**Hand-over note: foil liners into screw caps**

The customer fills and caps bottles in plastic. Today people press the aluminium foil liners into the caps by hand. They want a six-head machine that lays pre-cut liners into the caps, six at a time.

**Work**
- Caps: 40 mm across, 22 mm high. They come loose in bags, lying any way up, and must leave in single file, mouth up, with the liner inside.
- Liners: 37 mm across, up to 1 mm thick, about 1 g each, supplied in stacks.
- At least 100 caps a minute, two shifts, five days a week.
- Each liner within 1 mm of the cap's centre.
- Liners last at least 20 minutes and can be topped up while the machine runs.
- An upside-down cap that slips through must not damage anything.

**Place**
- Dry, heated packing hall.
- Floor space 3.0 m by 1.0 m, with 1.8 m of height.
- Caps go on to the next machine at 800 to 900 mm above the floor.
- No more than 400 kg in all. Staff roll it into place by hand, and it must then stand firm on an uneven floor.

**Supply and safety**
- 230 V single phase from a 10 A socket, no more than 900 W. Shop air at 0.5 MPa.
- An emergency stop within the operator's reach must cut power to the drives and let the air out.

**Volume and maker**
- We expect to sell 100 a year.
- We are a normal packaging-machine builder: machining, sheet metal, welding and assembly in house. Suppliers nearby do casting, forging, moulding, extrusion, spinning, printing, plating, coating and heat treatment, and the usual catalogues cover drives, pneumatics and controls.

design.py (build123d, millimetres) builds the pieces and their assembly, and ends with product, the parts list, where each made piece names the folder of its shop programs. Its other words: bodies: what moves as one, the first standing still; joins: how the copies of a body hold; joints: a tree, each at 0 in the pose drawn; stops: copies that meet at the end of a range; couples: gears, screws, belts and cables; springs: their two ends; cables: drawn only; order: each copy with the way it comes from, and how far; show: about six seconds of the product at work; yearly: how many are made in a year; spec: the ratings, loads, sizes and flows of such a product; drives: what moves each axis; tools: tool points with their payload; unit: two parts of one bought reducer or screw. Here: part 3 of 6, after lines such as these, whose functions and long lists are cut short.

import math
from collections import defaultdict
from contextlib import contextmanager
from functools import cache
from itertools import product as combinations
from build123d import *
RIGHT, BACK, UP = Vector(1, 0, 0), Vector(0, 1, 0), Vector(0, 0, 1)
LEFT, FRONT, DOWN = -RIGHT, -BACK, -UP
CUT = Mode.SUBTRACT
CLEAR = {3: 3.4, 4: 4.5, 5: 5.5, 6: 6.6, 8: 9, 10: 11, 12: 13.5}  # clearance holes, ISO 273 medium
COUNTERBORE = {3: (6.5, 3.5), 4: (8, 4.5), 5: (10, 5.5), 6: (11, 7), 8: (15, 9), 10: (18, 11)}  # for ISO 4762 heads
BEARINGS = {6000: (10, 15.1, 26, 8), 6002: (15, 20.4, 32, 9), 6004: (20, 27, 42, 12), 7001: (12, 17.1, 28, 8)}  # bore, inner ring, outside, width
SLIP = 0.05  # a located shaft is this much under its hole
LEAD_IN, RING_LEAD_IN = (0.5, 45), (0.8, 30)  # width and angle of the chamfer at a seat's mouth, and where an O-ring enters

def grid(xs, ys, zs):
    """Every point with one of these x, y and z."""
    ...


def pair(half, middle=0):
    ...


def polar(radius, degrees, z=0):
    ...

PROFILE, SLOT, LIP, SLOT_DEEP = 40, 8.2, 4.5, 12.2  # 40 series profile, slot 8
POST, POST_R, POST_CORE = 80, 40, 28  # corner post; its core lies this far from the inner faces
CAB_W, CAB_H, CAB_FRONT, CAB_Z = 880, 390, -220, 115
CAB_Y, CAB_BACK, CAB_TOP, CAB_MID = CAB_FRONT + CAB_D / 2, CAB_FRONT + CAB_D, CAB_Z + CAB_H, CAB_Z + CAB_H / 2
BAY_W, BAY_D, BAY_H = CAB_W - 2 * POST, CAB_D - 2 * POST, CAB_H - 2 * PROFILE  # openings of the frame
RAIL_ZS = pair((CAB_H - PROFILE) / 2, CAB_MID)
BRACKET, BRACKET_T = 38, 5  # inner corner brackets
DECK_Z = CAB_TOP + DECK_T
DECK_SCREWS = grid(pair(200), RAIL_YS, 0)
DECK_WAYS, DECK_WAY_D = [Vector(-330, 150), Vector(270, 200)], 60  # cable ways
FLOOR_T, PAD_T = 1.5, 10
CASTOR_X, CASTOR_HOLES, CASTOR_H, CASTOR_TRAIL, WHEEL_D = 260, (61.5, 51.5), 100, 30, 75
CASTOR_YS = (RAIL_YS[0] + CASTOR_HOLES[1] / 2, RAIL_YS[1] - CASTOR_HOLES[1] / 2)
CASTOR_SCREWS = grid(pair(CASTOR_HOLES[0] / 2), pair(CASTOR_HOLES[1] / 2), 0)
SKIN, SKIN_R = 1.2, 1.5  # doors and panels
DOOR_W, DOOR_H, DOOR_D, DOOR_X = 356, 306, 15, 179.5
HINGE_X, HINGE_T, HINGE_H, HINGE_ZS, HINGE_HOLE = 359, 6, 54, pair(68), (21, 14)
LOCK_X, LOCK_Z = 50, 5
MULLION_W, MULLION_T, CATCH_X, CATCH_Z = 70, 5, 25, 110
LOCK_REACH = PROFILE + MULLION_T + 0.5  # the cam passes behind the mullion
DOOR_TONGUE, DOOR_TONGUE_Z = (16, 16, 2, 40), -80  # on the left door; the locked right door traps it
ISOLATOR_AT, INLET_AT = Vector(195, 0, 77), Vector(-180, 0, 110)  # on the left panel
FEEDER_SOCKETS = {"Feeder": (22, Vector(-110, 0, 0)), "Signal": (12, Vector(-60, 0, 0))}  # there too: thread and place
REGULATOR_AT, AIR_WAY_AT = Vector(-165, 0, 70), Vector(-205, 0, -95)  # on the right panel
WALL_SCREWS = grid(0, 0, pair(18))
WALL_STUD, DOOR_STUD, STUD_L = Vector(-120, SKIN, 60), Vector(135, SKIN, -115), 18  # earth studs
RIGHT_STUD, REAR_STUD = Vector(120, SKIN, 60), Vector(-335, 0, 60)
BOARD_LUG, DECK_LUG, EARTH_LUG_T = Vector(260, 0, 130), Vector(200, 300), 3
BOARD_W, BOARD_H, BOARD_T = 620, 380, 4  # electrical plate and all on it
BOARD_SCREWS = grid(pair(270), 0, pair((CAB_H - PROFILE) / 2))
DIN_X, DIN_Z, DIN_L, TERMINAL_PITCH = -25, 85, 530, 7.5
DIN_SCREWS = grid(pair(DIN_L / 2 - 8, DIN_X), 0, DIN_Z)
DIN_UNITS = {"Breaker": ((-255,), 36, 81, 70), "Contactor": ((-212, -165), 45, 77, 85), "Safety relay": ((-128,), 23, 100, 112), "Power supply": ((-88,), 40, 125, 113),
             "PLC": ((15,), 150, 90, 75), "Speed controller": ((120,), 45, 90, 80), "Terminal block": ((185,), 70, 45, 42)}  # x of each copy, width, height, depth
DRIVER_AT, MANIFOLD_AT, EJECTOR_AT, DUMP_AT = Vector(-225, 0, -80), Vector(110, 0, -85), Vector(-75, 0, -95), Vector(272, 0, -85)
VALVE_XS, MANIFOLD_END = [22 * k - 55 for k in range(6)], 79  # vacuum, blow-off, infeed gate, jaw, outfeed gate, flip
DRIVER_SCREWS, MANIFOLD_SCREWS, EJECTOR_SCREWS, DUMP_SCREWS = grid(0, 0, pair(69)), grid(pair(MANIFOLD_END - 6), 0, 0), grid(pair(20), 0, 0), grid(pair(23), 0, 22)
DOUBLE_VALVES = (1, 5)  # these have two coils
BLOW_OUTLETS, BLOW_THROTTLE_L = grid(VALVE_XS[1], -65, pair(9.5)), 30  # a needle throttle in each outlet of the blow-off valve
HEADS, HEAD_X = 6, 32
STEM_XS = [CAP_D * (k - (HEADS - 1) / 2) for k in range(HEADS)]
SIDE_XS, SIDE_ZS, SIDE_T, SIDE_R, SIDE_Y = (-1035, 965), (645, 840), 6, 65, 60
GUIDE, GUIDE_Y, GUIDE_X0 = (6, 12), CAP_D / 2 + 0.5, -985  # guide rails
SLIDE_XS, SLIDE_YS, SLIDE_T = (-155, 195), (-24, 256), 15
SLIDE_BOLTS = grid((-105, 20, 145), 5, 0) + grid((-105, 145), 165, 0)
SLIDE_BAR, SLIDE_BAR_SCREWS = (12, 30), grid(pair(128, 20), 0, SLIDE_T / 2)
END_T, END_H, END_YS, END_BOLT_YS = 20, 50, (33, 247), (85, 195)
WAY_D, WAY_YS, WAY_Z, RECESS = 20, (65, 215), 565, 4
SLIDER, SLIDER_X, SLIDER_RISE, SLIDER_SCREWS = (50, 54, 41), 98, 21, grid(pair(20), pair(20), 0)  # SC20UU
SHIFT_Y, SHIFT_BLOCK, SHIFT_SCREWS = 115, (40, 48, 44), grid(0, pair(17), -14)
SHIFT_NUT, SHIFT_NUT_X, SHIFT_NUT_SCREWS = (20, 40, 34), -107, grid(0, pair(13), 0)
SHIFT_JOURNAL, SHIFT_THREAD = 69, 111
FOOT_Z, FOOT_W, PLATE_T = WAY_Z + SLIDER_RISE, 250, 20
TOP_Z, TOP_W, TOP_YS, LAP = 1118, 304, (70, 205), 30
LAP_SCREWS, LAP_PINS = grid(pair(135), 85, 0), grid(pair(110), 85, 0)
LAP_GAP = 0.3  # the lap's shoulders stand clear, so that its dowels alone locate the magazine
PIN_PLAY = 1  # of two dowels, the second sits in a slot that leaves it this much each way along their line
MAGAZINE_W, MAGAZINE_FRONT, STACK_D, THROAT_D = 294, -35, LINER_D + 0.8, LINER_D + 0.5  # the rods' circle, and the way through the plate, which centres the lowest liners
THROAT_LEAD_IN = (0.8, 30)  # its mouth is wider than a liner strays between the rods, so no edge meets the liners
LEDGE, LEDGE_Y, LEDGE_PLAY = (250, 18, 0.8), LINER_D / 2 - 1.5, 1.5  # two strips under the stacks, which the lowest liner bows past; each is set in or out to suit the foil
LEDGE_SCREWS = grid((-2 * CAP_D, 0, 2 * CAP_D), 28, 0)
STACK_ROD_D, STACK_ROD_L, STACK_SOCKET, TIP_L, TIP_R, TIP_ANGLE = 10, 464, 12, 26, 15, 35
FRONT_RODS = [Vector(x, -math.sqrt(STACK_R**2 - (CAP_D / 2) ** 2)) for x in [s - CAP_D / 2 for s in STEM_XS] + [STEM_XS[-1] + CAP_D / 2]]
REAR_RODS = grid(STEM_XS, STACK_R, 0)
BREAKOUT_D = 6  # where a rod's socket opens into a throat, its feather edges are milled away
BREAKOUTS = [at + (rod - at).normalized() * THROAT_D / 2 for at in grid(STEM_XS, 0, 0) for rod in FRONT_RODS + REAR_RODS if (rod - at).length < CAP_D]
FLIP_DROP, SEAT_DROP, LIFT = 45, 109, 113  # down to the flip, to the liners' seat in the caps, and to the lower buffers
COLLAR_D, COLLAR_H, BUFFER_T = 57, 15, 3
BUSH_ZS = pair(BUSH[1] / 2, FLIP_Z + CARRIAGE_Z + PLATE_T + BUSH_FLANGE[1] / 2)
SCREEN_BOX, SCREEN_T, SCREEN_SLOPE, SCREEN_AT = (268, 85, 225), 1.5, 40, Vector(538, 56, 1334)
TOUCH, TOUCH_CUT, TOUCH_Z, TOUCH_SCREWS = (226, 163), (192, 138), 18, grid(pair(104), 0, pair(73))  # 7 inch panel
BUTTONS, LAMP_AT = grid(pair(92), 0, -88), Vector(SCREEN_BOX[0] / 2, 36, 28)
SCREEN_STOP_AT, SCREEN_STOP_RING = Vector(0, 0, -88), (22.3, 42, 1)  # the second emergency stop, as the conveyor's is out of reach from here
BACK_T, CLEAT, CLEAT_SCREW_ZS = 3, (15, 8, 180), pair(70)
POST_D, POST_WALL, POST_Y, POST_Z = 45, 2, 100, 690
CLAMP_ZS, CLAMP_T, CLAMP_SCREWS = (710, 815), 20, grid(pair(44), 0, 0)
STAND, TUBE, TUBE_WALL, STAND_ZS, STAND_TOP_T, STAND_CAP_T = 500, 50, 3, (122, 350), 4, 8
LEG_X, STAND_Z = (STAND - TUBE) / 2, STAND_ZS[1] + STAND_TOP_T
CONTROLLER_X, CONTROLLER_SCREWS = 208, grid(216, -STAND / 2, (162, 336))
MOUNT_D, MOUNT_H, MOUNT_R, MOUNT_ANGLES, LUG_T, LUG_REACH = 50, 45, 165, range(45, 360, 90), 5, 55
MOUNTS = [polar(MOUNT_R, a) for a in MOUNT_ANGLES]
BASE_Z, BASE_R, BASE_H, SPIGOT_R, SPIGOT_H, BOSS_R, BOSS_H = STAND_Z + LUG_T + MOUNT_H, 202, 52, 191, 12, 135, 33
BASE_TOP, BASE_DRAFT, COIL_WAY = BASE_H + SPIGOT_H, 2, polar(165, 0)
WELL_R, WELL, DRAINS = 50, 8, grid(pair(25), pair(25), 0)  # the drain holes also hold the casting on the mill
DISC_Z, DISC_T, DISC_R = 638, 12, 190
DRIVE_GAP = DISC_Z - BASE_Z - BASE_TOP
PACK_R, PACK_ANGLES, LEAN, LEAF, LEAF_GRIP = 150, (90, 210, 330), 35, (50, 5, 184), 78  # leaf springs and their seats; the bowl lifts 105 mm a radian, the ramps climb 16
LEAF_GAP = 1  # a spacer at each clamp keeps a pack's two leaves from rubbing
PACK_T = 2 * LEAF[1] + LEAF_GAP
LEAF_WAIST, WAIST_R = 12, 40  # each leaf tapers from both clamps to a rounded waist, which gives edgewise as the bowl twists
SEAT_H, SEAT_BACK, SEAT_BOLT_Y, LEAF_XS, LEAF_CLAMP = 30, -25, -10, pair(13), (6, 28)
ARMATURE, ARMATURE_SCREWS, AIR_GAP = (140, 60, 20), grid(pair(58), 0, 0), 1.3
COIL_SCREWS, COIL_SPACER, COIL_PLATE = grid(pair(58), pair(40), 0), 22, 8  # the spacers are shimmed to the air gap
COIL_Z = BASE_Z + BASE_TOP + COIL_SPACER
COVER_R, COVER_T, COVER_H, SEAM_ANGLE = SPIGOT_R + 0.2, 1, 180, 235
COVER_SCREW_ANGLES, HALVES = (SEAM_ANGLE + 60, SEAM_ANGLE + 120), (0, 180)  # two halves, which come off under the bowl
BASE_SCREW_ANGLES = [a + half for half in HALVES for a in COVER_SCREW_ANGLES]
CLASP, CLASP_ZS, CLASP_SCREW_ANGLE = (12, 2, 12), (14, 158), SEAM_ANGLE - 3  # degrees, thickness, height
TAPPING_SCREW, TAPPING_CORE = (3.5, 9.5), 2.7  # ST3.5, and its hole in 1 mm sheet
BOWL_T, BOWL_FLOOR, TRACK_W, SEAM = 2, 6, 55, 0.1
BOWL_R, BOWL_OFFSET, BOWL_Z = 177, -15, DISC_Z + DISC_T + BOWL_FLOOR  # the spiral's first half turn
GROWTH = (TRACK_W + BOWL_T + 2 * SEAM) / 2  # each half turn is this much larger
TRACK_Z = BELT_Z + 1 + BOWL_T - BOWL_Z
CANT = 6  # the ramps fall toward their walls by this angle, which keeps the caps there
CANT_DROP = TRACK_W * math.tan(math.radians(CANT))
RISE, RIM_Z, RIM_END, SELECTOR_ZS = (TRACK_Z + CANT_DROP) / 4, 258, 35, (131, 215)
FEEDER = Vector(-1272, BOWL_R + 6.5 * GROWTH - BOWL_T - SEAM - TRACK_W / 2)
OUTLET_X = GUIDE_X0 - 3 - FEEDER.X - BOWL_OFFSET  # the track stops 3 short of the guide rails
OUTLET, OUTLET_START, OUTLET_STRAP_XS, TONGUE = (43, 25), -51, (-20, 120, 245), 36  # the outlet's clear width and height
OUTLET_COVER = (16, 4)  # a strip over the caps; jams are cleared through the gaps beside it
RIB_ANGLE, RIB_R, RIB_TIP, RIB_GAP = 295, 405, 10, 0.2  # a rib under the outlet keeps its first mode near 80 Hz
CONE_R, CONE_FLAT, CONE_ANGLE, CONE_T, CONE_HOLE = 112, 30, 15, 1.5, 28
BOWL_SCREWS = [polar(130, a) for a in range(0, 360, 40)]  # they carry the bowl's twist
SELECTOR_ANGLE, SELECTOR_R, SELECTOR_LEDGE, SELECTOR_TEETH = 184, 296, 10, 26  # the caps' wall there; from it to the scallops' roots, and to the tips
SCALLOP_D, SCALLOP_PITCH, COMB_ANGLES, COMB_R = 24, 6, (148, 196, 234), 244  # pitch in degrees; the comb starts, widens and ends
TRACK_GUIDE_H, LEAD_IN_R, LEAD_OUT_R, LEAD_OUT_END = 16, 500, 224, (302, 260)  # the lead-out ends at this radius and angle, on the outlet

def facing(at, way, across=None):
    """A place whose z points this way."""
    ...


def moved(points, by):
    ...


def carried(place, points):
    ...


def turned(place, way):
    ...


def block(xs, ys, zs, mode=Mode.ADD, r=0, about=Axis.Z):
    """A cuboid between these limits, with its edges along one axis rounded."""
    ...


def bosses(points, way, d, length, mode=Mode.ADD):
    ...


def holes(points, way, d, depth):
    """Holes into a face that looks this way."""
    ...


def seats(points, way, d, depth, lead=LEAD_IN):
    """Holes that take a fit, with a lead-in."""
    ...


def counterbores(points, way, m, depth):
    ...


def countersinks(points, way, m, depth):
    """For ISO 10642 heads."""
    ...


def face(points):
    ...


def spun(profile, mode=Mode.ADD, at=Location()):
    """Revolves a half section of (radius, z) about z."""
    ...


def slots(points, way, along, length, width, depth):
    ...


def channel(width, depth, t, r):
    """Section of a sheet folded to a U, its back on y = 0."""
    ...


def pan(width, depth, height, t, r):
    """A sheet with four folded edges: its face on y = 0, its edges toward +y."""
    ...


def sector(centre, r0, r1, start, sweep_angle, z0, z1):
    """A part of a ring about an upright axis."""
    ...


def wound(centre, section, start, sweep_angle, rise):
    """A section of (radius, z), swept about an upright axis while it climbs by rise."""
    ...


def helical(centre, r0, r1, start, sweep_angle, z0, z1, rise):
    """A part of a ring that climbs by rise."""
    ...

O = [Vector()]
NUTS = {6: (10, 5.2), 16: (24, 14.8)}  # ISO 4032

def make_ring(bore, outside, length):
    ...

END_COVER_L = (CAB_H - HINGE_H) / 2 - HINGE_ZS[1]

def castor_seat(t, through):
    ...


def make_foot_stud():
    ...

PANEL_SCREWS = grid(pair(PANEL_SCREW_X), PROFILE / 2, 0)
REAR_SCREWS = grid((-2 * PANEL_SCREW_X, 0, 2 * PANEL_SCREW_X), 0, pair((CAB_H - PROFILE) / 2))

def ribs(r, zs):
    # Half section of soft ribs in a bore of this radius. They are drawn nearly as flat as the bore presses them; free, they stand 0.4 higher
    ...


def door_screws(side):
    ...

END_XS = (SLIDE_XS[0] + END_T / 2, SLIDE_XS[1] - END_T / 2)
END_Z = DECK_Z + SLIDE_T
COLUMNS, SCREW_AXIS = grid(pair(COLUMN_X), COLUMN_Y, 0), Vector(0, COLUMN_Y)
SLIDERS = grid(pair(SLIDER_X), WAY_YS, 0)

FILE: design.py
# ---------------------------------------------------------------- magazine
def make_magazine_plate():
    rear = TOP_YS[0] + LAP - LAP_GAP
    with BuildPart() as plate:
        block(pair(MAGAZINE_W / 2), (MAGAZINE_FRONT, rear), (0, PLATE_T), r=3)
        block(pair(MAGAZINE_W / 2), (TOP_YS[0] - LAP_GAP, rear), (0, PLATE_T / 2), CUT)
        seats(grid(STEM_XS, 0, PLATE_T), UP, THROAT_D, PLATE_T, THROAT_LEAD_IN)
        holes(moved(FRONT_RODS + REAR_RODS, UP * PLATE_T), UP, STACK_ROD_D, STACK_SOCKET)
        holes(moved(BREAKOUTS, UP * PLATE_T), UP, BREAKOUT_D, STACK_SOCKET)
        counterbores(FRONT_RODS + REAR_RODS, DOWN, 4, PLATE_T)
        holes(LEDGE_SCREWS + [-p for p in LEDGE_SCREWS], DOWN, 4, 10)
        holes(LAP_SCREWS, DOWN, CLEAR[6], PLATE_T)
        seats([LAP_PINS[0] + UP * PLATE_T / 2], DOWN, 5, PLATE_T)
        slots([LAP_PINS[1] + UP * PLATE_T], UP, RIGHT, 5 + 2 * PIN_PLAY, 5, PLATE_T / 2)
    return plate.part


@cache
def make_ledge_strip():
    length, width, t = LEDGE
    with BuildPart() as strip:
        block(pair(length / 2), (LEDGE_Y, LEDGE_Y + width), (-t, 0), r=2)
        slots(LEDGE_SCREWS, UP, BACK, CLEAR[4] + 2 * LEDGE_PLAY, CLEAR[4], t)
    return strip.part


@cache
def make_stack_rod():
    with BuildPart() as rod:
        with BuildLine(Plane.XZ) as path:
            Line((0, 0), (0, STACK_ROD_L))
            bend = JernArc((0, STACK_ROD_L), (0, 1), TIP_R, -TIP_ANGLE)
            Line(bend @ 1, bend @ 1 + (bend % 1) * TIP_L)
        with BuildSketch():
            Circle(STACK_ROD_D / 2)
        sweep(path=path.line)
        chamfer(rod.faces().filter_by(GeomType.PLANE).edges(), LEAD_IN[0])
        holes(O, DOWN, 4, 12)
    return rod.part


# ---------------------------------------------------------------- screen: its face lies on y = 0, z runs up the slope
SCREEN = Pos(SCREEN_AT) * Rot(SCREEN_SLOPE - 90, 0, 0)
SCREEN_BACK = carried(SCREEN, [(0, SCREEN_BOX[1] + BACK_T, 0)])[0]
POST_UP_SLOPE = (POST_Y - SCREEN_BACK.Y) / math.cos(math.radians(SCREEN_SLOPE))
POST_L = SCREEN_BACK.Z + POST_UP_SLOPE * math.sin(math.radians(SCREEN_SLOPE)) - POST_Z
CLEAT_X = SCREEN_BOX[0] / 2 - SCREEN_T - CLEAT[0] / 2


def make_screen_box():
    with BuildPart() as box:
        pan(*SCREEN_BOX, SCREEN_T, SCREEN_T)
        block(pair(TOUCH_CUT[0] / 2), (0, SCREEN_T), pair(TOUCH_CUT[1] / 2, TOUCH_Z), CUT, r=1, about=Axis.Y)
        holes(moved(TOUCH_SCREWS, UP * TOUCH_Z), FRONT, CLEAR[4], SCREEN_T)
        holes(BUTTONS + [SCREEN_STOP_AT], FRONT, 22.3, SCREEN_T)
        holes([LAMP_AT], RIGHT, 22.3, SCREEN_T)
    return box.part


def make_screen_back():
    w, _, h = SCREEN_BOX
    with BuildPart() as back:
        block(pair(w / 2), (0, BACK_T), pair(h / 2), r=3, about=Axis.Y)
        holes(grid(pair(CLEAT_X), 0, CLEAT_SCREW_ZS), FRONT, CLEAR[4], BACK_T)
        holes([(0, 0, POST_UP_SLOPE)], FRONT, 38, BACK_T)
    return back.part


@cache
def make_cleat():
    w, t, h = CLEAT
    with BuildPart() as cleat:
        block(pair(w / 2), (-t, 0), pair(h / 2))
        holes(grid(0, 0, CLEAT_SCREW_ZS), BACK, 4, t)
    return cleat.part


def make_screen_post():
    with BuildPart() as post:
        add(make_ring(POST_D - 2 * POST_WALL, POST_D, POST_L + POST_D))
        split(bisect_by=Plane.XY.offset(POST_L).rotated((SCREEN_SLOPE, 0, 0)), keep=Keep.BOTTOM)
    return post.part


def make_post_bush():
    r = POST_D / 2 - POST_WALL
    with BuildPart() as bush:
        spun([(17, -3), (POST_D / 2 - 1, -3), (POST_D / 2, 0), (r - 0.2, 0), *ribs(r, (2, 6)), (r - 1, 12), (16, 12), (16, -2)])
    return bush.part


CLAMP_EAR, CLAMP_R = 14, 32


@cache
def make_post_clamp():
    y = POST_Y - SIDE_Y
    with BuildPart() as clamp:
        with BuildSketch() as outline:
            Rectangle(108, CLAMP_EAR, align=(Align.CENTER, Align.MIN))
            Rectangle(2 * CLAMP_R, y + CLAMP_R, align=(Align.CENTER, Align.MIN))
            fillet(outline.vertices().group_by(Axis.Y)[-1], 20)
            fillet([v for v in outline.vertices() if abs(v.Y - CLAMP_EAR) < 0.1 and abs(v.X) < CLAMP_R + 1], 6.5)
        extrude(amount=CLAMP_T / 2, both=True)
        holes([(0, y, CLAMP_T / 2)], UP, POST_D + 0.2, CLAMP_T)
        holes(CLAMP_SCREWS, FRONT, CLEAR[6], CLAMP_EAR)
        holes([(0, y + CLAMP_R, 0)], BACK, 8, CLAMP_R)
    return clamp.part


def make_touch_panel():
    with BuildPart() as screen:
        block(pair(TOUCH[0] / 2), (-8, 0), pair(TOUCH[1] / 2), r=5, about=Axis.Y)
        block(pair(78), (-8, -6.5), pair(47, 8), CUT)
        holes(grid(96, -8, (8, 22, 36)), FRONT, 4, 0.5)  # lamps
        block(pair(TOUCH_CUT[0] / 2 - 1), (0, 32), pair(TOUCH_CUT[1] / 2 - 1))
        holes(TOUCH_SCREWS, BACK, 4, 6)
    return screen.part


def make_touch_glass():
    with BuildPart() as glass:
        block(pair(78), (-7.5, -6.5), pair(47, 8))
    return glass.part


@cache
def make_push_button():
    with BuildPart() as button:
        spun([(0, -42), (10, -42), (10, -14), (11, -14), (11, 0), (14.5, 0), (14.5, 8), (12, 9), (12, 15), (10, 17), (0, 17)])
    return button.part


def make_screen_stop():
    """Its collar bears on the yellow ring, which lies on z = 0."""
    t = SCREEN_STOP_RING[2]
    with BuildPart() as button:
        spun([(0, -42), (10, -42), (10, -14), (11, -14), (11, t), (15, t), (15, 12), (20, 14), (20, 24), (16, 29), (0, 31)])
    return button.part


def make_signal_lamp():
    """Its foot seats on z = 0; the tower is folded over, along y."""
    with BuildPart() as lamp:
        spun([(0, -12), (11, -12), (11, 0), (24, 0), (24, 6), (14, 12), (14, 30), (0, 30)])
        bosses([(-18, 0, 34)], RIGHT, 44, 36)  # knuckle
        holes([(-18, 0, 34)], LEFT, 16, 2)
        spun([(0, 0), (11, 0), (11, 56), (24, 60), (25, 64), (25, 228), (21, 234), (0, 235)], at=facing((0, 0, 34), BACK))
    return lamp.part


# ---------------------------------------------------------------- feeder stand and drive: the origin lies on the drive's axis
def square_tube(length):
    with BuildSketch() as section:
        RectangleRounded(TUBE, TUBE, 5)
        RectangleRounded(TUBE - 2 * TUBE_WALL, TUBE - 2 * TUBE_WALL, 5 - TUBE_WALL, mode=CUT)
    extrude(section.sketch, amount=length)


@cache
def make_stand_leg():
    with BuildPart() as leg:
        square_tube(STAND_ZS[1] - STAND_ZS[0])
    return leg.part


def make_controller_leg():
    with BuildPart() as leg:
        square_tube(STAND_ZS[1] - STAND_ZS[0])
        holes(moved(CONTROLLER_SCREWS, (-LEG_X, LEG_X, -STAND_ZS[0])), FRONT, 7, TUBE_WALL)
    return leg.part


@cache
def make_stand_rail():
    with BuildPart() as rail:
        square_tube(STAND - 2 * TUBE)
        holes([(TUBE / 2, 0, 40)], RIGHT, 4, TUBE_WALL)  # vent
    return rail.part


def make_stand_top():
    with BuildPart() as top:
        block(pair(STAND / 2), pair(STAND / 2), (0, STAND_TOP_T), r=5)
        holes(MOUNTS, DOWN, 20, STAND_TOP_T)  # room for the mounts' screw heads
        holes([polar(MOUNT_R + LUG_REACH, a) for a in MOUNT_ANGLES], DOWN, CLEAR[6], STAND_TOP_T)
    return top.part


@cache
def make_stand_cap():
    with BuildPart() as cap:
        block(pair(TUBE / 2), pair(TUBE / 2), (0, STAND_CAP_T), r=5)
        holes(O, DOWN, 17.5, STAND_CAP_T)
    return cap.part


@cache
def make_stand_castor_pad():
    return castor_seat(STAND_CAP_T, False)


@cache
def make_rivet_nut():
    # The bulge that setting raises behind the tube's wall is left off
    with BuildPart() as nut:
        spun([(2.5, -12), (3.5, -12), (3.5, 0), (5, 0), (5, 1), (2.5, 1)])
    return nut.part


@cache
def make_stand_foot():
    with BuildPart() as foot:
        spun([(0, 0), (46, 0), (46, 9), (40, 15), (16, 23), (12, 32), (0, 32)])
        add(make_foot_stud())
    return foot.part


CONTROLLER_YS, CONTROLLER_ZS = (-90, -2), (172, 322)


def make_controller_case():
    with BuildPart() as case:
        block(pair(28), (-2, 0), (CONTROLLER_ZS[0] - 20, CONTROLLER_ZS[1] + 24), r=4, about=Axis.Y)
        block(pair(28), CONTROLLER_YS, CONTROLLER_ZS)
        screw_holes = moved(CONTROLLER_SCREWS, (-CONTROLLER_X, STAND / 2))
        holes(screw_holes, BACK, CLEAR[5], 2)
        slots(grid(pair(19.5), 0, screw_holes[1].Z), BACK, RIGHT, 11, 4.5, 2)
        block((-78, -28), (-52, -38), (CONTROLLER_ZS[1] - 2, CONTROLLER_ZS[1]))  # side tab
        bosses([(-28, -60, CONTROLLER_ZS[1] - 28)], LEFT, 20, 14)  # fuse holder
        block((-31, -28), (-84, -72), (CONTROLLER_ZS[0] + 45, CONTROLLER_ZS[1] - 15))
        holes([(-10, -45, CONTROLLER_ZS[1])], UP, 6, 1.5)
    return case.part


def make_controller_face():
    y, top = CONTROLLER_YS[0] - 12, CONTROLLER_ZS[1]
    with BuildPart() as front:
        block(pair(29), (y, CONTROLLER_YS[0]), CONTROLLER_ZS, r=3, about=Axis.Y)
        block(pair(24), (y, y + 0.5), (top - 90, top - 6), CUT, r=2, about=Axis.Y)  # the panel
        block(pair(19), (y, y + 1.5), (top - 37, top - 24), CUT)
        block(pair(19), (y, y + 1.5), (top - 77, top - 51), CUT, r=2, about=Axis.Y)  # key pad
        bosses(grid(13, y + 1.5, pair(6, top - 64)) + grid((-13, 0), y + 1.5, top - 64), FRONT, 8, 2)
        holes(grid((-15, -5, 5, 15), y, top - 15), FRONT, 4, 1.5)  # lamps
        holes(grid(pair(21), y, top - 95) + [Vector(0, y, top - 103)], FRONT, 4, 1.5)  # screws
        block(pair(29), (y, y + 1), (top - 92.5, top - 91.5), CUT)
    return front.part


def make_controller_display():
    y, top = CONTROLLER_YS[0] - 12, CONTROLLER_ZS[1]
    with BuildPart() as display:
        block(pair(19), (y + 0.5, y + 1.5), (top - 37, top - 24))
    return display.part


@cache
def make_rubber_mount():
    with BuildPart() as mount:
        bosses(O, UP, MOUNT_D, MOUNT_H)
        bosses([(0, 0, MOUNT_H)], UP, 10, 20)
        holes(O, DOWN, 10, 12)
    return mount.part


@cache
def make_mount_lug():
    with BuildPart() as lug:
        with BuildSketch():
            Circle(MOUNT_D / 2 + 2)
            with Locations((LUG_REACH / 2, 0)):
                SlotCenterToCenter(LUG_REACH, 24)
        extrude(amount=LUG_T)
        holes(O, DOWN, CLEAR[10], LUG_T)
        holes([RIGHT * LUG_REACH], DOWN, CLEAR[6], LUG_T)
    return lug.part


PACKS = [Rot(0, 0, a) * Pos(PACK_R, 0, DRIVE_GAP / 2) for a in PACK_ANGLES]  # the middle of each spring pack, over the base's top
OVER = Rot(180, 0, 0)  # takes a pack's lower end to its upper one
SEAT_BOLTS = grid(LEAF_XS, SEAT_BOLT_Y, -DRIVE_GAP / 2)
LEAF_HOLES = grid(LEAF_XS, 0, -LEAF_GRIP)


def base_section(stock=0):
    """Half section of the drive's base; stock is left on its top for milling."""
    band, spigot = BASE_H + stock, BASE_TOP + stock
    return [(0, 34), (100, 34), (108, 26), (113, 4 - BOSS_H), (117, -BOSS_H), (BOSS_R - 8, -BOSS_H), (BOSS_R - 4, 4 - BOSS_H), (BOSS_R, -4), (BOSS_R + 4, 0),
            (BASE_R - BASE_DRAFT - 4, 0), (BASE_R - BASE_DRAFT, 4), (BASE_R, BASE_H), *([(BASE_R - 0.2, band)] if stock else []), (SPIGOT_R + 2.5 * stock, band), *([(SPIGOT_R + 1.5 * stock, band + stock)] if stock else []), (SPIGOT_R + stock, spigot),
            (WELL_R + 2, spigot), (WELL_R, BASE_TOP - WELL + 2), (WELL_R - 2, BASE_TOP - WELL), (0, BASE_TOP - WELL)]


def make_drive_base():
    with BuildPart() as base:
        spun(base_section())
        holes(MOUNTS, DOWN, 10, 26)
        holes(moved(COIL_SCREWS, UP * BASE_TOP), UP, 8, 18)
        holes([Vector(p.X, p.Y, BASE_TOP) for pack in PACKS for p in carried(pack, SEAT_BOLTS)], UP, 8, 18)
        holes([COIL_WAY], DOWN, 16, BASE_TOP)
        holes(DRAINS, DOWN, CLEAR[8], BASE_TOP)
        for a in BASE_SCREW_ANGLES:
            holes([polar(SPIGOT_R, a, BASE_H + SPIGOT_H / 2)], polar(1, a), 4, 12)
    return base.part


@cache
def make_spring_seat():
    lean, low = math.radians(LEAN), -DRIVE_GAP / 2
    slope = [((-PACK_T / 2 - z * math.sin(lean)) / math.cos(lean), z) for z in (low, low + SEAT_H)]
    with BuildPart() as seat:
        extrude(Plane.YZ * face([(SEAT_BACK, low), *slope, (SEAT_BACK, low + SEAT_H)]), amount=LEAF[0] / 2, both=True)
        holes(SEAT_BOLTS, DOWN, CLEAR[8], SEAT_H)
        holes(carried(Rot(LEAN, 0, 0), moved(LEAF_HOLES, FRONT * PACK_T / 2)), turned(Rot(LEAN, 0, 0), BACK), 10, 18)
    return seat.part


@cache
def make_leaf_spring():
    (w, t, h), free = LEAF, LEAF_GRIP - LEAF_CLAMP[1] / 2
    with BuildPart() as leaf:
        with BuildSketch(Plane.XZ) as outline:
            RectangleRounded(w, h, 3)
            for side in (-1, 1):
                Polygon((side * w / 2, -side * free), (side * w / 2, side * free), (side * LEAF_WAIST / 2, 0), align=None, mode=CUT)
            fillet(outline.vertices().filter_by_position(Axis.X, *pair(LEAF_WAIST)), WAIST_R)
        extrude(amount=t, dir=BACK)
        holes(grid(LEAF_XS, 0, pair(LEAF_GRIP)), FRONT, CLEAR[10], t)
    return leaf.part


@cache
def make_leaf_clamp():
    t, h = LEAF_CLAMP
    with BuildPart() as clamp:
        block(pair(LEAF[0] / 2), (0, t), pair(h / 2), r=3, about=Axis.Y)
        holes(grid(LEAF_XS, 0, 0), FRONT, CLEAR[10], t)
    return clamp.part


@cache
def make_leaf_spacer():
    with BuildPart() as spacer:
        block(pair(LEAF[0] / 2), pair(LEAF_GAP / 2), pair(LEAF_CLAMP[1] / 2), r=3, about=Axis.Y)
        holes(grid(LEAF_XS, -LEAF_GAP / 2, 0), FRONT, CLEAR[10], LEAF_GAP)
    return spacer.part

def make_top_disc():
    with BuildPart() as disc:
        bosses(O, UP, 2 * DISC_R, DISC_T)
        holes([Vector(p.X, p.Y) for pack in PACKS for p in carried(pack * OVER, SEAT_BOLTS)], DOWN, 8, DISC_T)
        countersinks(moved(ARMATURE_SCREWS, UP * DISC_T), UP, 8, DISC_T)
        holes(O, DOWN, 8, DISC_T)
        holes(BOWL_SCREWS, DOWN, 6, DISC_T)
    return disc.part


def make_armature():
    w, d, t = ARMATURE
    with BuildPart() as bar:
        block(pair(w / 2), pair(d / 2), (0, t), r=3)
        holes(ARMATURE_SCREWS, DOWN, 8, t)
    return bar.part


POLE_Z = DISC_Z - ARMATURE[2] - AIR_GAP - COIL_Z


def make_magnet_core():
    with BuildPart() as core:
        block(pair(70), pair(52), (0, COIL_PLATE), r=6)
        block(pair(48), pair(25), (COIL_PLATE, POLE_Z))
        for x in pair(24):
            block(pair(8, x), pair(25), (55, POLE_Z), CUT)
        holes(COIL_SCREWS, DOWN, CLEAR[8], COIL_PLATE)
    return core.part


def make_magnet_winding():
    with BuildPart() as winding:
        block(pair(31), pair(41), (55, POLE_Z - 5), r=12)
        block(pair(16), pair(25), (55, POLE_Z), CUT)
    return winding.part


def make_magnet_spacer():
    return make_ring(8.4, 16, COIL_SPACER)


COVER_OPEN = 0.4  # degrees left open at each seam


@cache
def make_drive_cover():
    with BuildPart() as cover:
        add(sector((0, 0), COVER_R, COVER_R + COVER_T, SEAM_ANGLE + COVER_OPEN / 2, 180 - COVER_OPEN, 0, COVER_H))
        for a in COVER_SCREW_ANGLES:
            holes([polar(COVER_R + 2, a, SPIGOT_H / 2)], polar(1, a), CLEAR[4], 4)
        holes([polar(COVER_R + 2, CLASP_SCREW_ANGLE + 180, z + CLASP[2] / 2) for z in CLASP_ZS], polar(1, CLASP_SCREW_ANGLE + 180), TAPPING_CORE, 4)
    return cover.part


@cache
def make_cover_clasp():
    degrees, t, h = CLASP
    with BuildPart() as clasp:
        add(sector((0, 0), COVER_R + COVER_T + 0.05, COVER_R + COVER_T + 0.05 + t, SEAM_ANGLE - degrees / 2, degrees, 0, h))
        holes([polar(COVER_R + 4, CLASP_SCREW_ANGLE, h / 2)], polar(1, CLASP_SCREW_ANGLE), CLEAR[4], 4)
    return clasp.part


# ---------------------------------------------------------------- bowl: a two-centre spiral of half turns, which climbs anticlockwise
def half_turn(k):
    """Centre, the wall's outer radius, and the angle at which half turn k starts."""
    return Vector(0, GROWTH / 2 if k % 2 else -GROWTH / 2), BOWL_R + k * GROWTH, 270 if k % 2 else 90


def level(k):
    """The height of the ramp's inner edge at the start of half turn k."""
    return RISE * min(max(k - 2, 0), 4)


def wall_sizes(k):
    """Centre, radius, start, sweep, and the heights of the lower and of the upper edge at both ends. Walls 6 and 7 share the last half turn."""
    centre, r, start = half_turn(min(k, 6))
    if k == 7:
        return centre, r, start + RIM_END, 180 - RIM_END, (SELECTOR_ZS[0], TRACK_Z - BOWL_FLOOR), (SELECTOR_ZS[1],) * 2
    top = (level(k + 2), level(k + 3)) if k < 4 else (TRACK_Z, TRACK_Z) if k == 4 else (RIM_Z, RIM_Z)
    skirt = BOWL_FLOOR + CANT_DROP * (k >= 2)
    return centre, r, start, RIM_END if k == 6 else 180, (level(k) - skirt, level(k + 1) - skirt), top


def make_bowl_wall(k):
    centre, r, start, sweep_angle, low, high = wall_sizes(k)
    over = 2 / sweep_angle  # the cuts run on past both ends
    with BuildPart() as wall:
        add(sector(centre, r - BOWL_T, r, start, sweep_angle, low[0] - 5, high[1] + 5))
        for (z0, z1), way in ((low, -1), (high, 1)):
            edge = z0 - (z1 - z0) * over
            add(helical(centre, r - 10, r + 10, start - 2, sweep_angle + 4, *sorted((edge, edge + 90 * way)), (z1 - z0) * (1 + 2 * over)), mode=CUT)
    return wall.part


def ramp_sizes(k):
    """Centre, section (top inner, top outer, bottom outer, bottom inner), start, sweep and rise. Each end leaves a root gap for its weld."""
    centre, r, start = half_turn(k)
    outer, gap = r - BOWL_T - SEAM, math.degrees(SEAM / r)
    z, across = level(k) + RISE * gap / 180, polar(BOWL_T, 90 - CANT)
    top = [(outer - TRACK_W + across.X, z - CANT_DROP * across.X / TRACK_W), (outer, z - CANT_DROP)]
    return centre, top + [(u - across.X, v - across.Y) for u, v in top[::-1]], start + gap, 180 - 2 * gap, RISE * (1 - gap / 90)


def make_bowl_ramp(k):
    with BuildPart() as ramp:
        add(wound(*ramp_sizes(k)))
    return ramp.part


def make_bowl_floor():
    with BuildPart() as floor:
        for centre, r, start in map(half_turn, (0, 1)):
            add(sector(centre, 0, r - BOWL_T - SEAM, start, 180, -BOWL_FLOOR, 0))
        holes([(-BOWL_OFFSET, 0, 0)], UP, CLEAR[8], BOWL_FLOOR)
        countersinks(moved(BOWL_SCREWS, LEFT * BOWL_OFFSET), UP, 6, BOWL_FLOOR)
    return floor.part


CONE_H = (CONE_R - CONE_FLAT) * math.tan(math.radians(CONE_ANGLE))


def make_bowl_cone():
    rim = polar(CONE_T, CONE_ANGLE - 90)
    with BuildPart() as cone:
        spun([(CONE_HOLE / 2, 0), (CONE_FLAT, 0), (CONE_R, CONE_H), (CONE_R + rim.X, CONE_H + rim.Y), (CONE_FLAT + 0.2, -CONE_T), (CONE_HOLE / 2, -CONE_T)])
    return cone.part


def make_top_track():
    centre, r, start = half_turn(6)
    outer = r - BOWL_T - SEAM
    with BuildPart() as track:
        add(sector(centre, outer - TRACK_W, outer, start, 180, -BOWL_T, 0))
        block((0, OUTLET_X), pair(TRACK_W / 2, -FEEDER.Y), (-BOWL_T, 0))
        block((OUTLET_X - 10, OUTLET_X + TONGUE), pair(GUIDE_Y - 2, -FEEDER.Y), (-BOWL_T, 0), r=3)
    return track.part


def make_selector_comb():
    """It stands out from the wall under the top track. A cap that lies mouth up bridges its teeth; one that lies mouth down finds only the ledge, and tips back into the bowl."""
    centre, r, _ = half_turn(4)
    outer, (start, wide, end) = r - BOWL_T - SEAM, COMB_ANGLES
    with BuildPart() as comb:
        add(sector(centre, SELECTOR_R - SELECTOR_TEETH, outer, start, end - start, -BOWL_T, 0))
        add(sector(centre, COMB_R, outer, wide, end - wide, -BOWL_T, 0))
        holes([centre + polar(SELECTOR_R - SELECTOR_LEDGE - SCALLOP_D / 2, SELECTOR_ANGLE + k * SCALLOP_PITCH) for k in (-1, 0, 1)], UP, SCALLOP_D, BOWL_T)
    return comb.part


def guide_sizes(name):
    """Centre, inner radius, start and sweep. The lead-in takes the caps from the outer wall to the comb, the lead-out from there to the outlet."""
    centre, r, _ = half_turn(6)
    if name == "Lead-in":
        away, back, wall = LEAD_IN_R - SELECTOR_R, LEAD_IN_R + BOWL_T, r - BOWL_T - 2 * SEAM
        before = math.degrees(math.acos((back**2 + away**2 - wall**2) / (2 * back * away)))
        return centre - polar(away, SELECTOR_ANGLE), LEAD_IN_R, SELECTOR_ANGLE - before, before + 8
    reach, end = LEAD_OUT_END
    return centre + polar(reach - LEAD_OUT_R, end), LEAD_OUT_R - BOWL_T, end - 80, 80


def track_guide(name):
    centre, inside, start, sweep_angle = guide_sizes(name)
    with BuildPart() as strip:
        add(sector(centre, inside, inside + BOWL_T, start, sweep_angle, 0, TRACK_GUIDE_H))
    return strip.part


def make_lead_in():
    return track_guide("Lead-in")


def make_lead_out():
    return track_guide("Lead-out")


WIPER_START, WIPER_SLANT, WIPER_SWEEP = 92, 24, 30  # degrees


def make_wiper():
    """Its slanted edge sweeps caps that stand on edge, or ride on others, off the track."""
    centre, r, _ = half_turn(6)
    outer = r - BOWL_T - SEAM
    tip, heel = centre + polar(outer - 4, WIPER_START), centre + polar(outer - TRACK_W, WIPER_START + WIPER_SLANT)
    with BuildPart() as wiper:
        add(sector(centre, outer - TRACK_W, outer, WIPER_START, WIPER_SWEEP, 0, BOWL_T))
        extrude(face([centre, tip, heel]), amount=BOWL_T, both=True, mode=CUT)
    return wiper.part


def make_outlet_rib():
    """It steps out from the lowest wall, under two ramps, to the outlet; x is the radius."""
    centre, foot, start = half_turn(1)
    steps = []
    for k in (3, 5):
        r, z = half_turn(k)[1], level(k) + RISE * (RIB_ANGLE - start) / 180 - RIB_GAP
        inside, skirt = r - BOWL_T - RIB_GAP, z - CANT_DROP - BOWL_FLOOR
        steps += [(r - 2 * GROWTH + SEAM, z - BOWL_T), (inside, z - BOWL_T - CANT_DROP), (inside, skirt), (r + SEAM, skirt)]
    under = TRACK_Z - BOWL_T
    with BuildPart() as rib:
        with BuildSketch(Plane.XZ):
            Polygon((foot + RIB_TIP, -BOWL_T), (RIB_R, under - RIB_TIP), (RIB_R, under), (steps[-1][0], under), *steps[::-1], (foot + SEAM, -BOWL_T), align=None)
        extrude(amount=BOWL_T / 2, both=True)
    return rib.part


@cache
def make_outlet_side():
    with BuildPart() as side:
        block((OUTLET_START, OUTLET_X), pair(BOWL_T / 2), (0, OUTLET[1]))
    return side.part


def make_outlet_cover():
    w, t = OUTLET_COVER
    with BuildPart() as cover:
        block((OUTLET_START, OUTLET_X), pair(w / 2), (0, t), r=3)
        holes(grid(OUTLET_STRAP_XS, 0, 0), DOWN, 4, t)
    return cover.part


STRAP_TOP = OUTLET[1] + OUTLET_COVER[1] + BOWL_T


@cache
def make_outlet_strap():
    with BuildPart() as strap:
        extrude(facing((0, 0, STRAP_TOP), RIGHT, FRONT) * channel(OUTLET[0] + 4 * BOWL_T + SEAM, STRAP_TOP - 1, BOWL_T, 2 * BOWL_T), amount=7, both=True)
        holes([UP * STRAP_TOP], UP, CLEAR[4], BOWL_T)
    return strap.part


# ---------------------------------------------------------------- assembly plan: where each copy goes, with which body it moves, and in what order
AT, BODIES, ORDER, JOINS, SPRINGS = defaultdict(list), {"frame": []}, [], [], []
open_steps = [ORDER]


def copy_of(piece, place, body):
    AT[piece].append(place if isinstance(place, Location) else Pos(place))
    name = f"{piece}-{len(AT[piece])}"
    if body != "frame":
        BODIES.setdefault(body, []).append(name)
    return name


def step(names, way, travel, then=(), **how):
    """then: further straight moves on the way out, for what sits in an enclosed place."""
    moves = {"path": [list(Vector(way) * travel), *map(list, then)]} if then else {"from": list(Vector(way)), "travel": travel}
    open_steps[-1].append({"put": names, **moves, **how})


def put(piece, places, way=UP, travel=60, body="frame", **how):
    """One step, with one or several copies of a piece."""
    names = [copy_of(piece, p, body) for p in (places if isinstance(places, list) else [places])]
    step(names, way, travel, **how)
    return names if isinstance(places, list) else names[0]


def unit(place, way, travel, *parts):
    """One step with the parts of a bought unit: each a name, or (name, body), or (name, body, place in the unit)."""
    place = place if isinstance(place, Location) else Pos(place)
    parts = [(p, "frame") if isinstance(p, str) else p for p in parts]
    names = [copy_of(p[0], place * p[2] if len(p) > 2 else place, p[1]) for p in parts]
    step(names, way, travel)
    return names


@contextmanager
def group(name, way=UP, travel=100, **how):
    """What is built aside first, and goes in as one."""
    open_steps.append([])
    yield
    steps = open_steps.pop()
    open_steps[-1].append({"group": name, "steps": steps})
    step(["@" + name], way, travel, **how)


def join(a, others, how):
    JOINS.extend([a, b, how] for b in (others if isinstance(others, list) else [others]))


def screws(kind, m, length, points, way, body="frame", at=Location(), then=()):
    """Screws whose heads bear at these points of the place at, and look this way."""
    way = turned(at, way)
    return put(f"{kind} screw M{m}x{length}", [facing(p, way) for p in carried(at, points)], way, length + 2, body, then=[turned(at, move) for move in then])


def cap(*args, **more):
    return screws("Cap", *args, **more)


def nuts(piece, points, way, travel, body="frame", at=Location(), then=()):
    way = turned(at, way)
    return put(piece, [facing(p, way) for p in carried(at, points)], way, travel, body, then=[turned(at, move) for move in then])


def hammer_nuts(points, way, along, at=Location()):
    """Each drops into the slot at a point of the profile's face, and turns a quarter."""
    way, along = turned(at, way), turned(at, along)
    for p in carried(at, points):
        put("Hammer nut", facing(p - way * LIP, way, along), way, 14, turn={"at": list(p), "axis": list(way), "angle": 90})


def bearing(number, place, way, travel, inner, outer):
    """inner, outer: the bodies of its rings."""
    return unit(place, way, travel, (f"Bearing {number} inner ring", inner), (f"Bearing {number} outer ring", outer))


def castor(place, swivel, wheel):
    # The machine works on its feet; the castors, which then hang free, are drawn fixed
    unit(place, DOWN, 20, "Castor plate", ("Castor fork", "frame", Rot(0, 0, swivel)), (wheel, "frame", Rot(0, 0, swivel)))


def levelling_foot(place, under, *parts):
    """under: the height of the face that its lock nut bears on."""
    with group(f"foot {len(AT['Nut M16']) + 1}", DOWN, 45):
        unit(place, DOWN, 20, *parts)
        nuts("Nut M16", [UP * (under - NUTS[16][1])], UP, 50, at=place)


CORNERS = [Pos(sx * BAY_W / 2, CAB_Y + sy * BAY_D / 2, 0) * Rot(0, 0, a) for sx, sy, a in ((1, 1, 0), (-1, 1, 90), (-1, -1, 180), (1, -1, 270))]
LEFT_WALL, RIGHT_WALL = Pos(-CAB_W / 2, CAB_Y, CAB_MID) * Rot(0, 0, -90), Pos(CAB_W / 2, CAB_Y, CAB_MID) * Rot(0, 0, 90)
REAR_WALL = Pos(0, CAB_BACK, CAB_MID) * Rot(0, 0, 180)
BOARD = Pos(0, CAB_BACK - PROFILE - BOARD_T, CAB_MID)


def build_frame():
    put("Corner post", CORNERS[0] * Pos(0, 0, CAB_Z))
    for k, corner in enumerate(CORNERS):  # each post's two rails lead on to the next post
        out = turned(corner, BACK)
        put("Short rail" if k % 2 else "Long rail", [corner * facing((0, POST - PROFILE / 2, z), LEFT) for z in RAIL_ZS], out, 60)
        if k < 3:
            put("Corner post", CORNERS[k + 1] * Pos(0, 0, CAB_Z), turned(corner, LEFT), 60)
    for corner in CORNERS:
        for at, rail, post in (((0, PROFILE), BACK, RIGHT), ((PROFILE, 0), RIGHT, BACK)):
            for z in RAIL_ZS:
                place = corner * Pos(*at, z) * Rot(0, 0, 180)
                hammer_nuts([post * PROFILE / 2], rail, post, place)
                hammer_nuts([rail * PROFILE / 2], post, UP, place)
                put("Corner bracket", place, turned(place, (RIGHT + BACK).normalized()), 30)
                cap(6, 16, [(PROFILE / 2, BRACKET_T)], BACK, at=place, then=[(RIGHT + BACK) * 100])
                cap(6, 16, [(BRACKET_T, PROFILE / 2)], RIGHT, at=place, then=[(RIGHT + BACK) * 100])
    pads = [Pos(x, y, CAB_Z - FLOOR_T - PAD_T) * Rot(0, 0, a) for y, a in zip(CASTOR_YS, (0, 180)) for x in pair(CASTOR_X)]
    outer, inner = [p for p in CASTOR_SCREWS if p.Y < 0], [p for p in CASTOR_SCREWS if p.Y > 0]
    for pad in pads:
        hammer_nuts(moved(outer, UP * (PAD_T + FLOOR_T)), DOWN, RIGHT, pad)
    put("Floor", (0, CAB_Y, CAB_Z - FLOOR_T), DOWN, 20)
    for pad, swivel in zip(pads, (90, 0, 90, 90)):
        put("Castor pad", pad, DOWN, 20)
        castor(pad, swivel, "Black wheel")
        cap(6, 25, moved(outer, DOWN * 2.5), DOWN, at=pad)
        cap(6, 12, moved(inner, DOWN * 2.5), DOWN, at=pad)
    for corner in CORNERS:
        levelling_foot(corner * Pos(POST_CORE, POST_CORE), CAB_Z, "Foot pad", "Foot stud")


def build_controls():
    hammer_nuts(moved(BOARD_SCREWS, BACK * BOARD_T), FRONT, RIGHT, BOARD)
    with group("electrical plate", FRONT, 30, then=[UP * 400]):
        put("Electrical plate", BOARD)
        nuts("Earth lug", [BOARD_LUG], FRONT, 10, at=BOARD)
        cap(4, 8, [BOARD_LUG + FRONT * EARTH_LUG_T], FRONT, at=BOARD)
        rail = put("DIN rail", BOARD * Pos(DIN_X, 0, DIN_Z), FRONT, 20)
        screws("Button", 4, 6, moved(DIN_SCREWS, FRONT), FRONT, at=BOARD)
        for name, (xs, *_) in DIN_UNITS.items():
            for x in xs:
                join(put(name, BOARD * Pos(x, 0, DIN_Z), FRONT, 20), rail, "snap")
        put("Stepper driver", BOARD * Pos(DRIVER_AT), FRONT, 20)
        cap(4, 8, moved(DRIVER_SCREWS, DRIVER_AT + FRONT * 3), FRONT, at=BOARD)
        coils = [Pos(x, 0, 0) for x in VALVE_XS] + [Pos(VALVE_XS[k], 0, 7) * Rot(0, 180, 0) for k in DOUBLE_VALVES]
        manifold, *_ = unit(BOARD * Pos(MANIFOLD_AT), FRONT, 20, "Valve manifold", *[("Valve coil", "frame", place) for place in coils])
        join(manifold, nuts("Port plug", [MANIFOLD_AT + Vector(VALVE_XS[0], -65, -9.5)], FRONT, 15, at=BOARD), "press")  # the vacuum's valve uses one outlet; a push-in collet holds the plug
        join(manifold, put("Blow throttle", [BOARD * facing(MANIFOLD_AT + p, FRONT, knob) for p, knob in zip(BLOW_OUTLETS, (DOWN, UP))], FRONT, 15), "press")  # push-in collets hold them
        cap(4, 25, moved(MANIFOLD_SCREWS, MANIFOLD_AT + FRONT * 20), FRONT, at=BOARD)
        put("Dump valve", BOARD * Pos(DUMP_AT), FRONT, 20)
        cap(4, 8, moved(DUMP_SCREWS, DUMP_AT + FRONT * 3), FRONT, at=BOARD)
        put("Ejector", BOARD * Pos(EJECTOR_AT), FRONT, 20)
        cap(4, 20, moved(EJECTOR_SCREWS, EJECTOR_AT + FRONT * 16), FRONT, at=BOARD)
    for z in pair((CAB_H - PROFILE) / 2):
        cap(6, 14, [p for p in BOARD_SCREWS if p.Z == z], FRONT, at=BOARD, then=[FRONT * 150, UP * 400])


def earthed_panel(piece, wall, stud):
    with group(piece.lower(), turned(wall, FRONT), 50):
        join(put(piece, wall), nuts("Earth stud", [stud], BACK, 20, at=wall), "weld")  # stud weld, masked for coating


def build_wall(piece, wall, stud):
    for way in (UP, DOWN):
        hammer_nuts(moved(PANEL_SCREWS, -way * BAY_H / 2), way, RIGHT, wall)
    earthed_panel(piece, wall, stud)
    for way in (UP, DOWN):
        screws("Button", 6, 12, moved(PANEL_SCREWS, -way * (BAY_H / 2 - SKIN)), way, at=wall, then=[BACK * 80, UP * 400])


SOCKET_PLACES = {name: LEFT_WALL * facing(at, FRONT, UP) for name, (_, at) in FEEDER_SOCKETS.items()}


def build_cabinet():
    build_frame()
    build_wall("Left panel", LEFT_WALL, WALL_STUD)
    build_wall("Right panel", RIGHT_WALL, RIGHT_STUD)
    hammer_nuts(REAR_SCREWS, FRONT, RIGHT, REAR_WALL)
    earthed_panel("Rear panel", REAR_WALL, REAR_STUD)
    screws("Button", 6, 12, moved(REAR_SCREWS, FRONT * SKIN), FRONT, at=REAR_WALL)
    for (name, (_, at)), nut in zip(FEEDER_SOCKETS.items(), ("Panel nut M22", "Switch nut")):
        unit(SOCKET_PLACES[name], LEFT, 30, f"{name} socket", f"{name} plug")
        nuts(nut, [at + BACK * SKIN], BACK, 20, at=LEFT_WALL, then=[BACK * 80, UP * 300])
    isolator, inlet, regulator = LEFT_WALL * Pos(ISOLATOR_AT), LEFT_WALL * Pos(INLET_AT), RIGHT_WALL * Pos(REGULATOR_AT)
    put("Isolator block", isolator, RIGHT, 100, then=[UP * 200])
    put("Isolator plate", isolator, LEFT, 30)
    cap(4, 14, moved(WALL_SCREWS, FRONT * 5), FRONT, at=isolator)
    put("Isolator handle", isolator, LEFT, 30)
    unit(inlet, LEFT, 30, "Inlet box", "Mains plug")
    cap(4, 10, moved(WALL_SCREWS, BACK * SKIN), BACK, at=inlet, then=[BACK * 90, UP * 200])
    join(nuts("Cord grip", [BACK * SKIN], BACK, 20, at=inlet, then=[BACK * 80, UP * 200])[0], "Inlet box-1", "snap")
    unit(regulator, RIGHT, 30, "Regulator body", "Regulator knob")
    cap(4, 6, moved(WALL_SCREWS, BACK * SKIN), BACK, at=regulator, then=[BACK * 90, UP * 200])
    join(put("Grommet", RIGHT_WALL * facing(AIR_WAY_AT, BACK), RIGHT, 10), "Right panel-1", "snap")
    build_controls()
    mullion, ends = Pos(0, CAB_FRONT + PROFILE, CAB_MID), grid(0, 0, pair((CAB_H - PROFILE) / 2))
    hammer_nuts(ends, BACK, RIGHT, mullion)
    put("Mullion", mullion, BACK, 20)
    cap(6, 16, moved(ends, BACK * MULLION_T), BACK, at=mullion)
    nuts("Door catch", grid(pair(CATCH_X), 0, CATCH_Z), FRONT, 50, at=mullion)
    hammer_nuts(moved(DECK_SCREWS, UP * CAB_TOP), UP, RIGHT)
    with group("deck", UP, 20):
        put("Deck", (0, 0, CAB_TOP))
        nuts("Earth lug", [DECK_LUG + UP * CAB_TOP], DOWN, 10)
        cap(4, 8, [DECK_LUG + UP * (CAB_TOP - EARTH_LUG_T)], DOWN)
    screws("Button", 6, 25, moved(DECK_SCREWS, UP * DECK_Z), UP)
    for side, at in zip(("Left", "Right"), DECK_WAYS):
        join("Deck-1", put(f"{side} gland plate", at + UP * DECK_Z, UP, 25), "snap")


def door_stud(side):
    return Vector(side * DOOR_STUD.X, DOOR_STUD.Y, DOOR_STUD.Z)


def build_doors():
    for rail, z in zip(("Long rail-3", "Long rail-4"), RAIL_ZS):
        join(put("Rail cover", Pos(0, CAB_FRONT, z) * Rot(0, 90, 0), FRONT, 10), rail, "snap")
    for side, name, post in ((1, "Right door", "Corner post-4"), (-1, "Left door", "Corner post-3")):
        body, door = name.lower(), Pos(side * DOOR_X, CAB_FRONT, CAB_MID)
        on_post = [Vector(side * (HINGE_X + HINGE_HOLE[0]), CAB_FRONT, CAB_MID + p.Z) for p in door_screws(side)]
        hammer_nuts(on_post, FRONT, UP)
        for piece, z in (("End cover", CAB_Z + END_COVER_L / 2), ("Middle cover", CAB_MID), ("End cover", CAB_TOP - END_COVER_L / 2)):
            join(put(piece, (on_post[0].X, CAB_FRONT, z), FRONT, 10), post, "snap")
        hooked = {"then": [FRONT * 70], "turn": {"at": [0, CAB_FRONT + DOOR_D, CAB_MID], "axis": list(UP), "angle": 5}}  # its tongue goes behind the right door
        with group(body, FRONT, 70) if side > 0 else group(body, LEFT, 12, **hooked):
            sheet = put(name, door, body=body)
            join(sheet, nuts("Earth stud", [door_stud(side)], BACK, 20, body, door), "weld")  # stud weld, masked for coating
            if side < 0:
                corner = Vector(DOOR_W / 2 - SKIN - DOOR_TONGUE[2], DOOR_D + 2 * DOOR_TONGUE[2] + 0.5, DOOR_TONGUE_Z)
                join(sheet, put("Door tongue", door * Pos(corner) * Rot(0, 0, -90), BACK, 20, body), "weld")  # TIG
            for z in HINGE_ZS:
                unit(Pos(side * HINGE_X, CAB_FRONT - HINGE_T, CAB_MID + z) * Rot(0, 90 - 90 * side, 0), FRONT, 20, "Post leaf", ("Door leaf", body))
            screws("Countersunk", 6, 16, moved(door_screws(side), FRONT * HINGE_T), FRONT, body, door)
            nuts("Nut M6", moved(door_screws(side), BACK * SKIN), BACK, 20, body, door)
            if side > 0:
                lock = Pos(LOCK_X, CAB_FRONT, CAB_MID + LOCK_Z)
                unit(lock, FRONT, 60, ("Lock body", body), ("Lock handle", "lock"))
                nuts("Panel nut M22", [BACK * SKIN], BACK, 50, body, lock)
        screws("Countersunk", 6, 16, moved(on_post, FRONT * HINGE_T), FRONT)
        if side > 0:  # through the left doorway
            put("Lock cam", lock * Pos(0, LOCK_REACH, 0), BACK, 20, "lock", then=[LEFT * 200, FRONT * 120])
            nuts("Washer M4", [BACK * (LOCK_REACH + 3)], BACK, 20, "lock", lock, then=[LEFT * 200, FRONT * 120])
            screws("Button", 4, 8, [BACK * (LOCK_REACH + 3.8)], BACK, "lock", lock, then=[LEFT * 200, FRONT * 120])


HEAD = Pos(HEAD_X, 0, 0)
SHIFT_AT = Vector(SLIDE_XS[0], SHIFT_Y, WAY_Z)
COLLAR_Z = BUSH_ZS[0] - LIFT - BUFFER_T - COLLAR_H


def build_slide():
    put("Slide base", (0, 0, DECK_Z), UP, 20)
    cap(8, 30, moved(SLIDE_BOLTS, UP * END_Z), UP)
    put("Slide bar", (0, SLIDE_YS[0], DECK_Z), UP, 40)
    cap(6, 16, moved(SLIDE_BAR_SCREWS, (0, SLIDE_YS[0] - SLIDE_BAR[0] + COUNTERBORE[6][1], DECK_Z)), FRONT)
    with group("head slide", UP, 80):
        put("Left slide end", (END_XS[0], 0, END_Z))
        put("Slide rod", [facing((SLIDE_XS[0] + END_T - RECESS, y, WAY_Z), RIGHT) for y in WAY_YS], RIGHT, 20)
        cap(8, 25, grid(SLIDE_XS[0] + COUNTERBORE[8][1], WAY_YS, WAY_Z), LEFT)
        for x in pair(SLIDER_X, HEAD_X):
            put("Slider", grid(x, WAY_YS, WAY_Z), RIGHT, SLIDE_XS[1] - x + 30, "head")
        put("Right slide end", (END_XS[1], 0, END_Z), RIGHT, 20)
        cap(8, 25, grid(SLIDE_XS[1] - COUNTERBORE[8][1], WAY_YS, WAY_Z), RIGHT)
    cap(8, 55, grid(END_XS, END_BOLT_YS, END_Z + END_H - COUNTERBORE[8][1]), UP)
    with group("shift screw", LEFT, 140):
        housing = put("Shift block", SHIFT_AT)
        for x, way in ((0, RIGHT), (-SHIFT_BLOCK[0], LEFT)):
            join(housing, put("Flanged bush", facing(SHIFT_AT + RIGHT * x, way), way, 20), "press")
        put("Shift screw", facing(SHIFT_AT + RIGHT * 2.05, RIGHT), RIGHT, SHIFT_JOURNAL + 5, "handwheel")
    cap(5, 50, moved(SHIFT_SCREWS, SHIFT_AT + LEFT * SHIFT_BLOCK[0]), LEFT)
    wheel = facing(SHIFT_AT + LEFT * (SHIFT_BLOCK[0] + 2.05), LEFT)
    put("Handwheel", wheel, LEFT, 40, "handwheel")
    screws("Set", 5, 6, [(0, SLIP / 2 - 12, 6)], FRONT, "handwheel", wheel)
    put("Shift nut", (HEAD_X + SHIFT_NUT_X, SHIFT_Y, WAY_Z), RIGHT, 50, "head")
    foot = HEAD * Pos(0, 0, FOOT_Z)
    with group("columns", UP, 30):
        plate = put("Foot plate", foot, body="head")
        columns = put("Column", [foot * Pos(p + UP * (PLATE_T - RECESS)) for p in COLUMNS], UP, 20, "head")
        cap(10, 25, moved(COLUMNS, UP * COUNTERBORE[10][1]), DOWN, "head", foot)
        for column, p in zip(columns, COLUMNS):
            collar = put("Stop collar", HEAD * Pos(p + UP * COLLAR_Z), UP, 290, "head")
            join(column, collar, "clamp")
            join(collar, put("Buffer ring", HEAD * Pos(p + UP * (COLLAR_Z + COLLAR_H)), UP, 280, "head"), "glue")
        inner, outer = bearing(6000, foot * Pos(SCREW_AXIS + UP * (PLATE_T - BEARINGS[6000][3])), UP, 20, "lift screw", "head")
        join(outer, plate, "press")
        join(inner, "Ball screw-1", "press")
    cap(6, 30, [at + p + UP * PLATE_T for at in SLIDERS for p in SLIDER_SCREWS], UP, "head", foot)
    cap(5, 30, moved(SHIFT_NUT_SCREWS, (SHIFT_NUT_X, SHIFT_Y, PLATE_T)), UP, "head", foot)


def side_of(side, x=0, z=0):
    """A place on the outside of the front (-1) or rear (1) plate, whose -y looks outward."""
    return Pos(x, side * SIDE_Y, z) * Rot(0, 0, 90 + 90 * side)
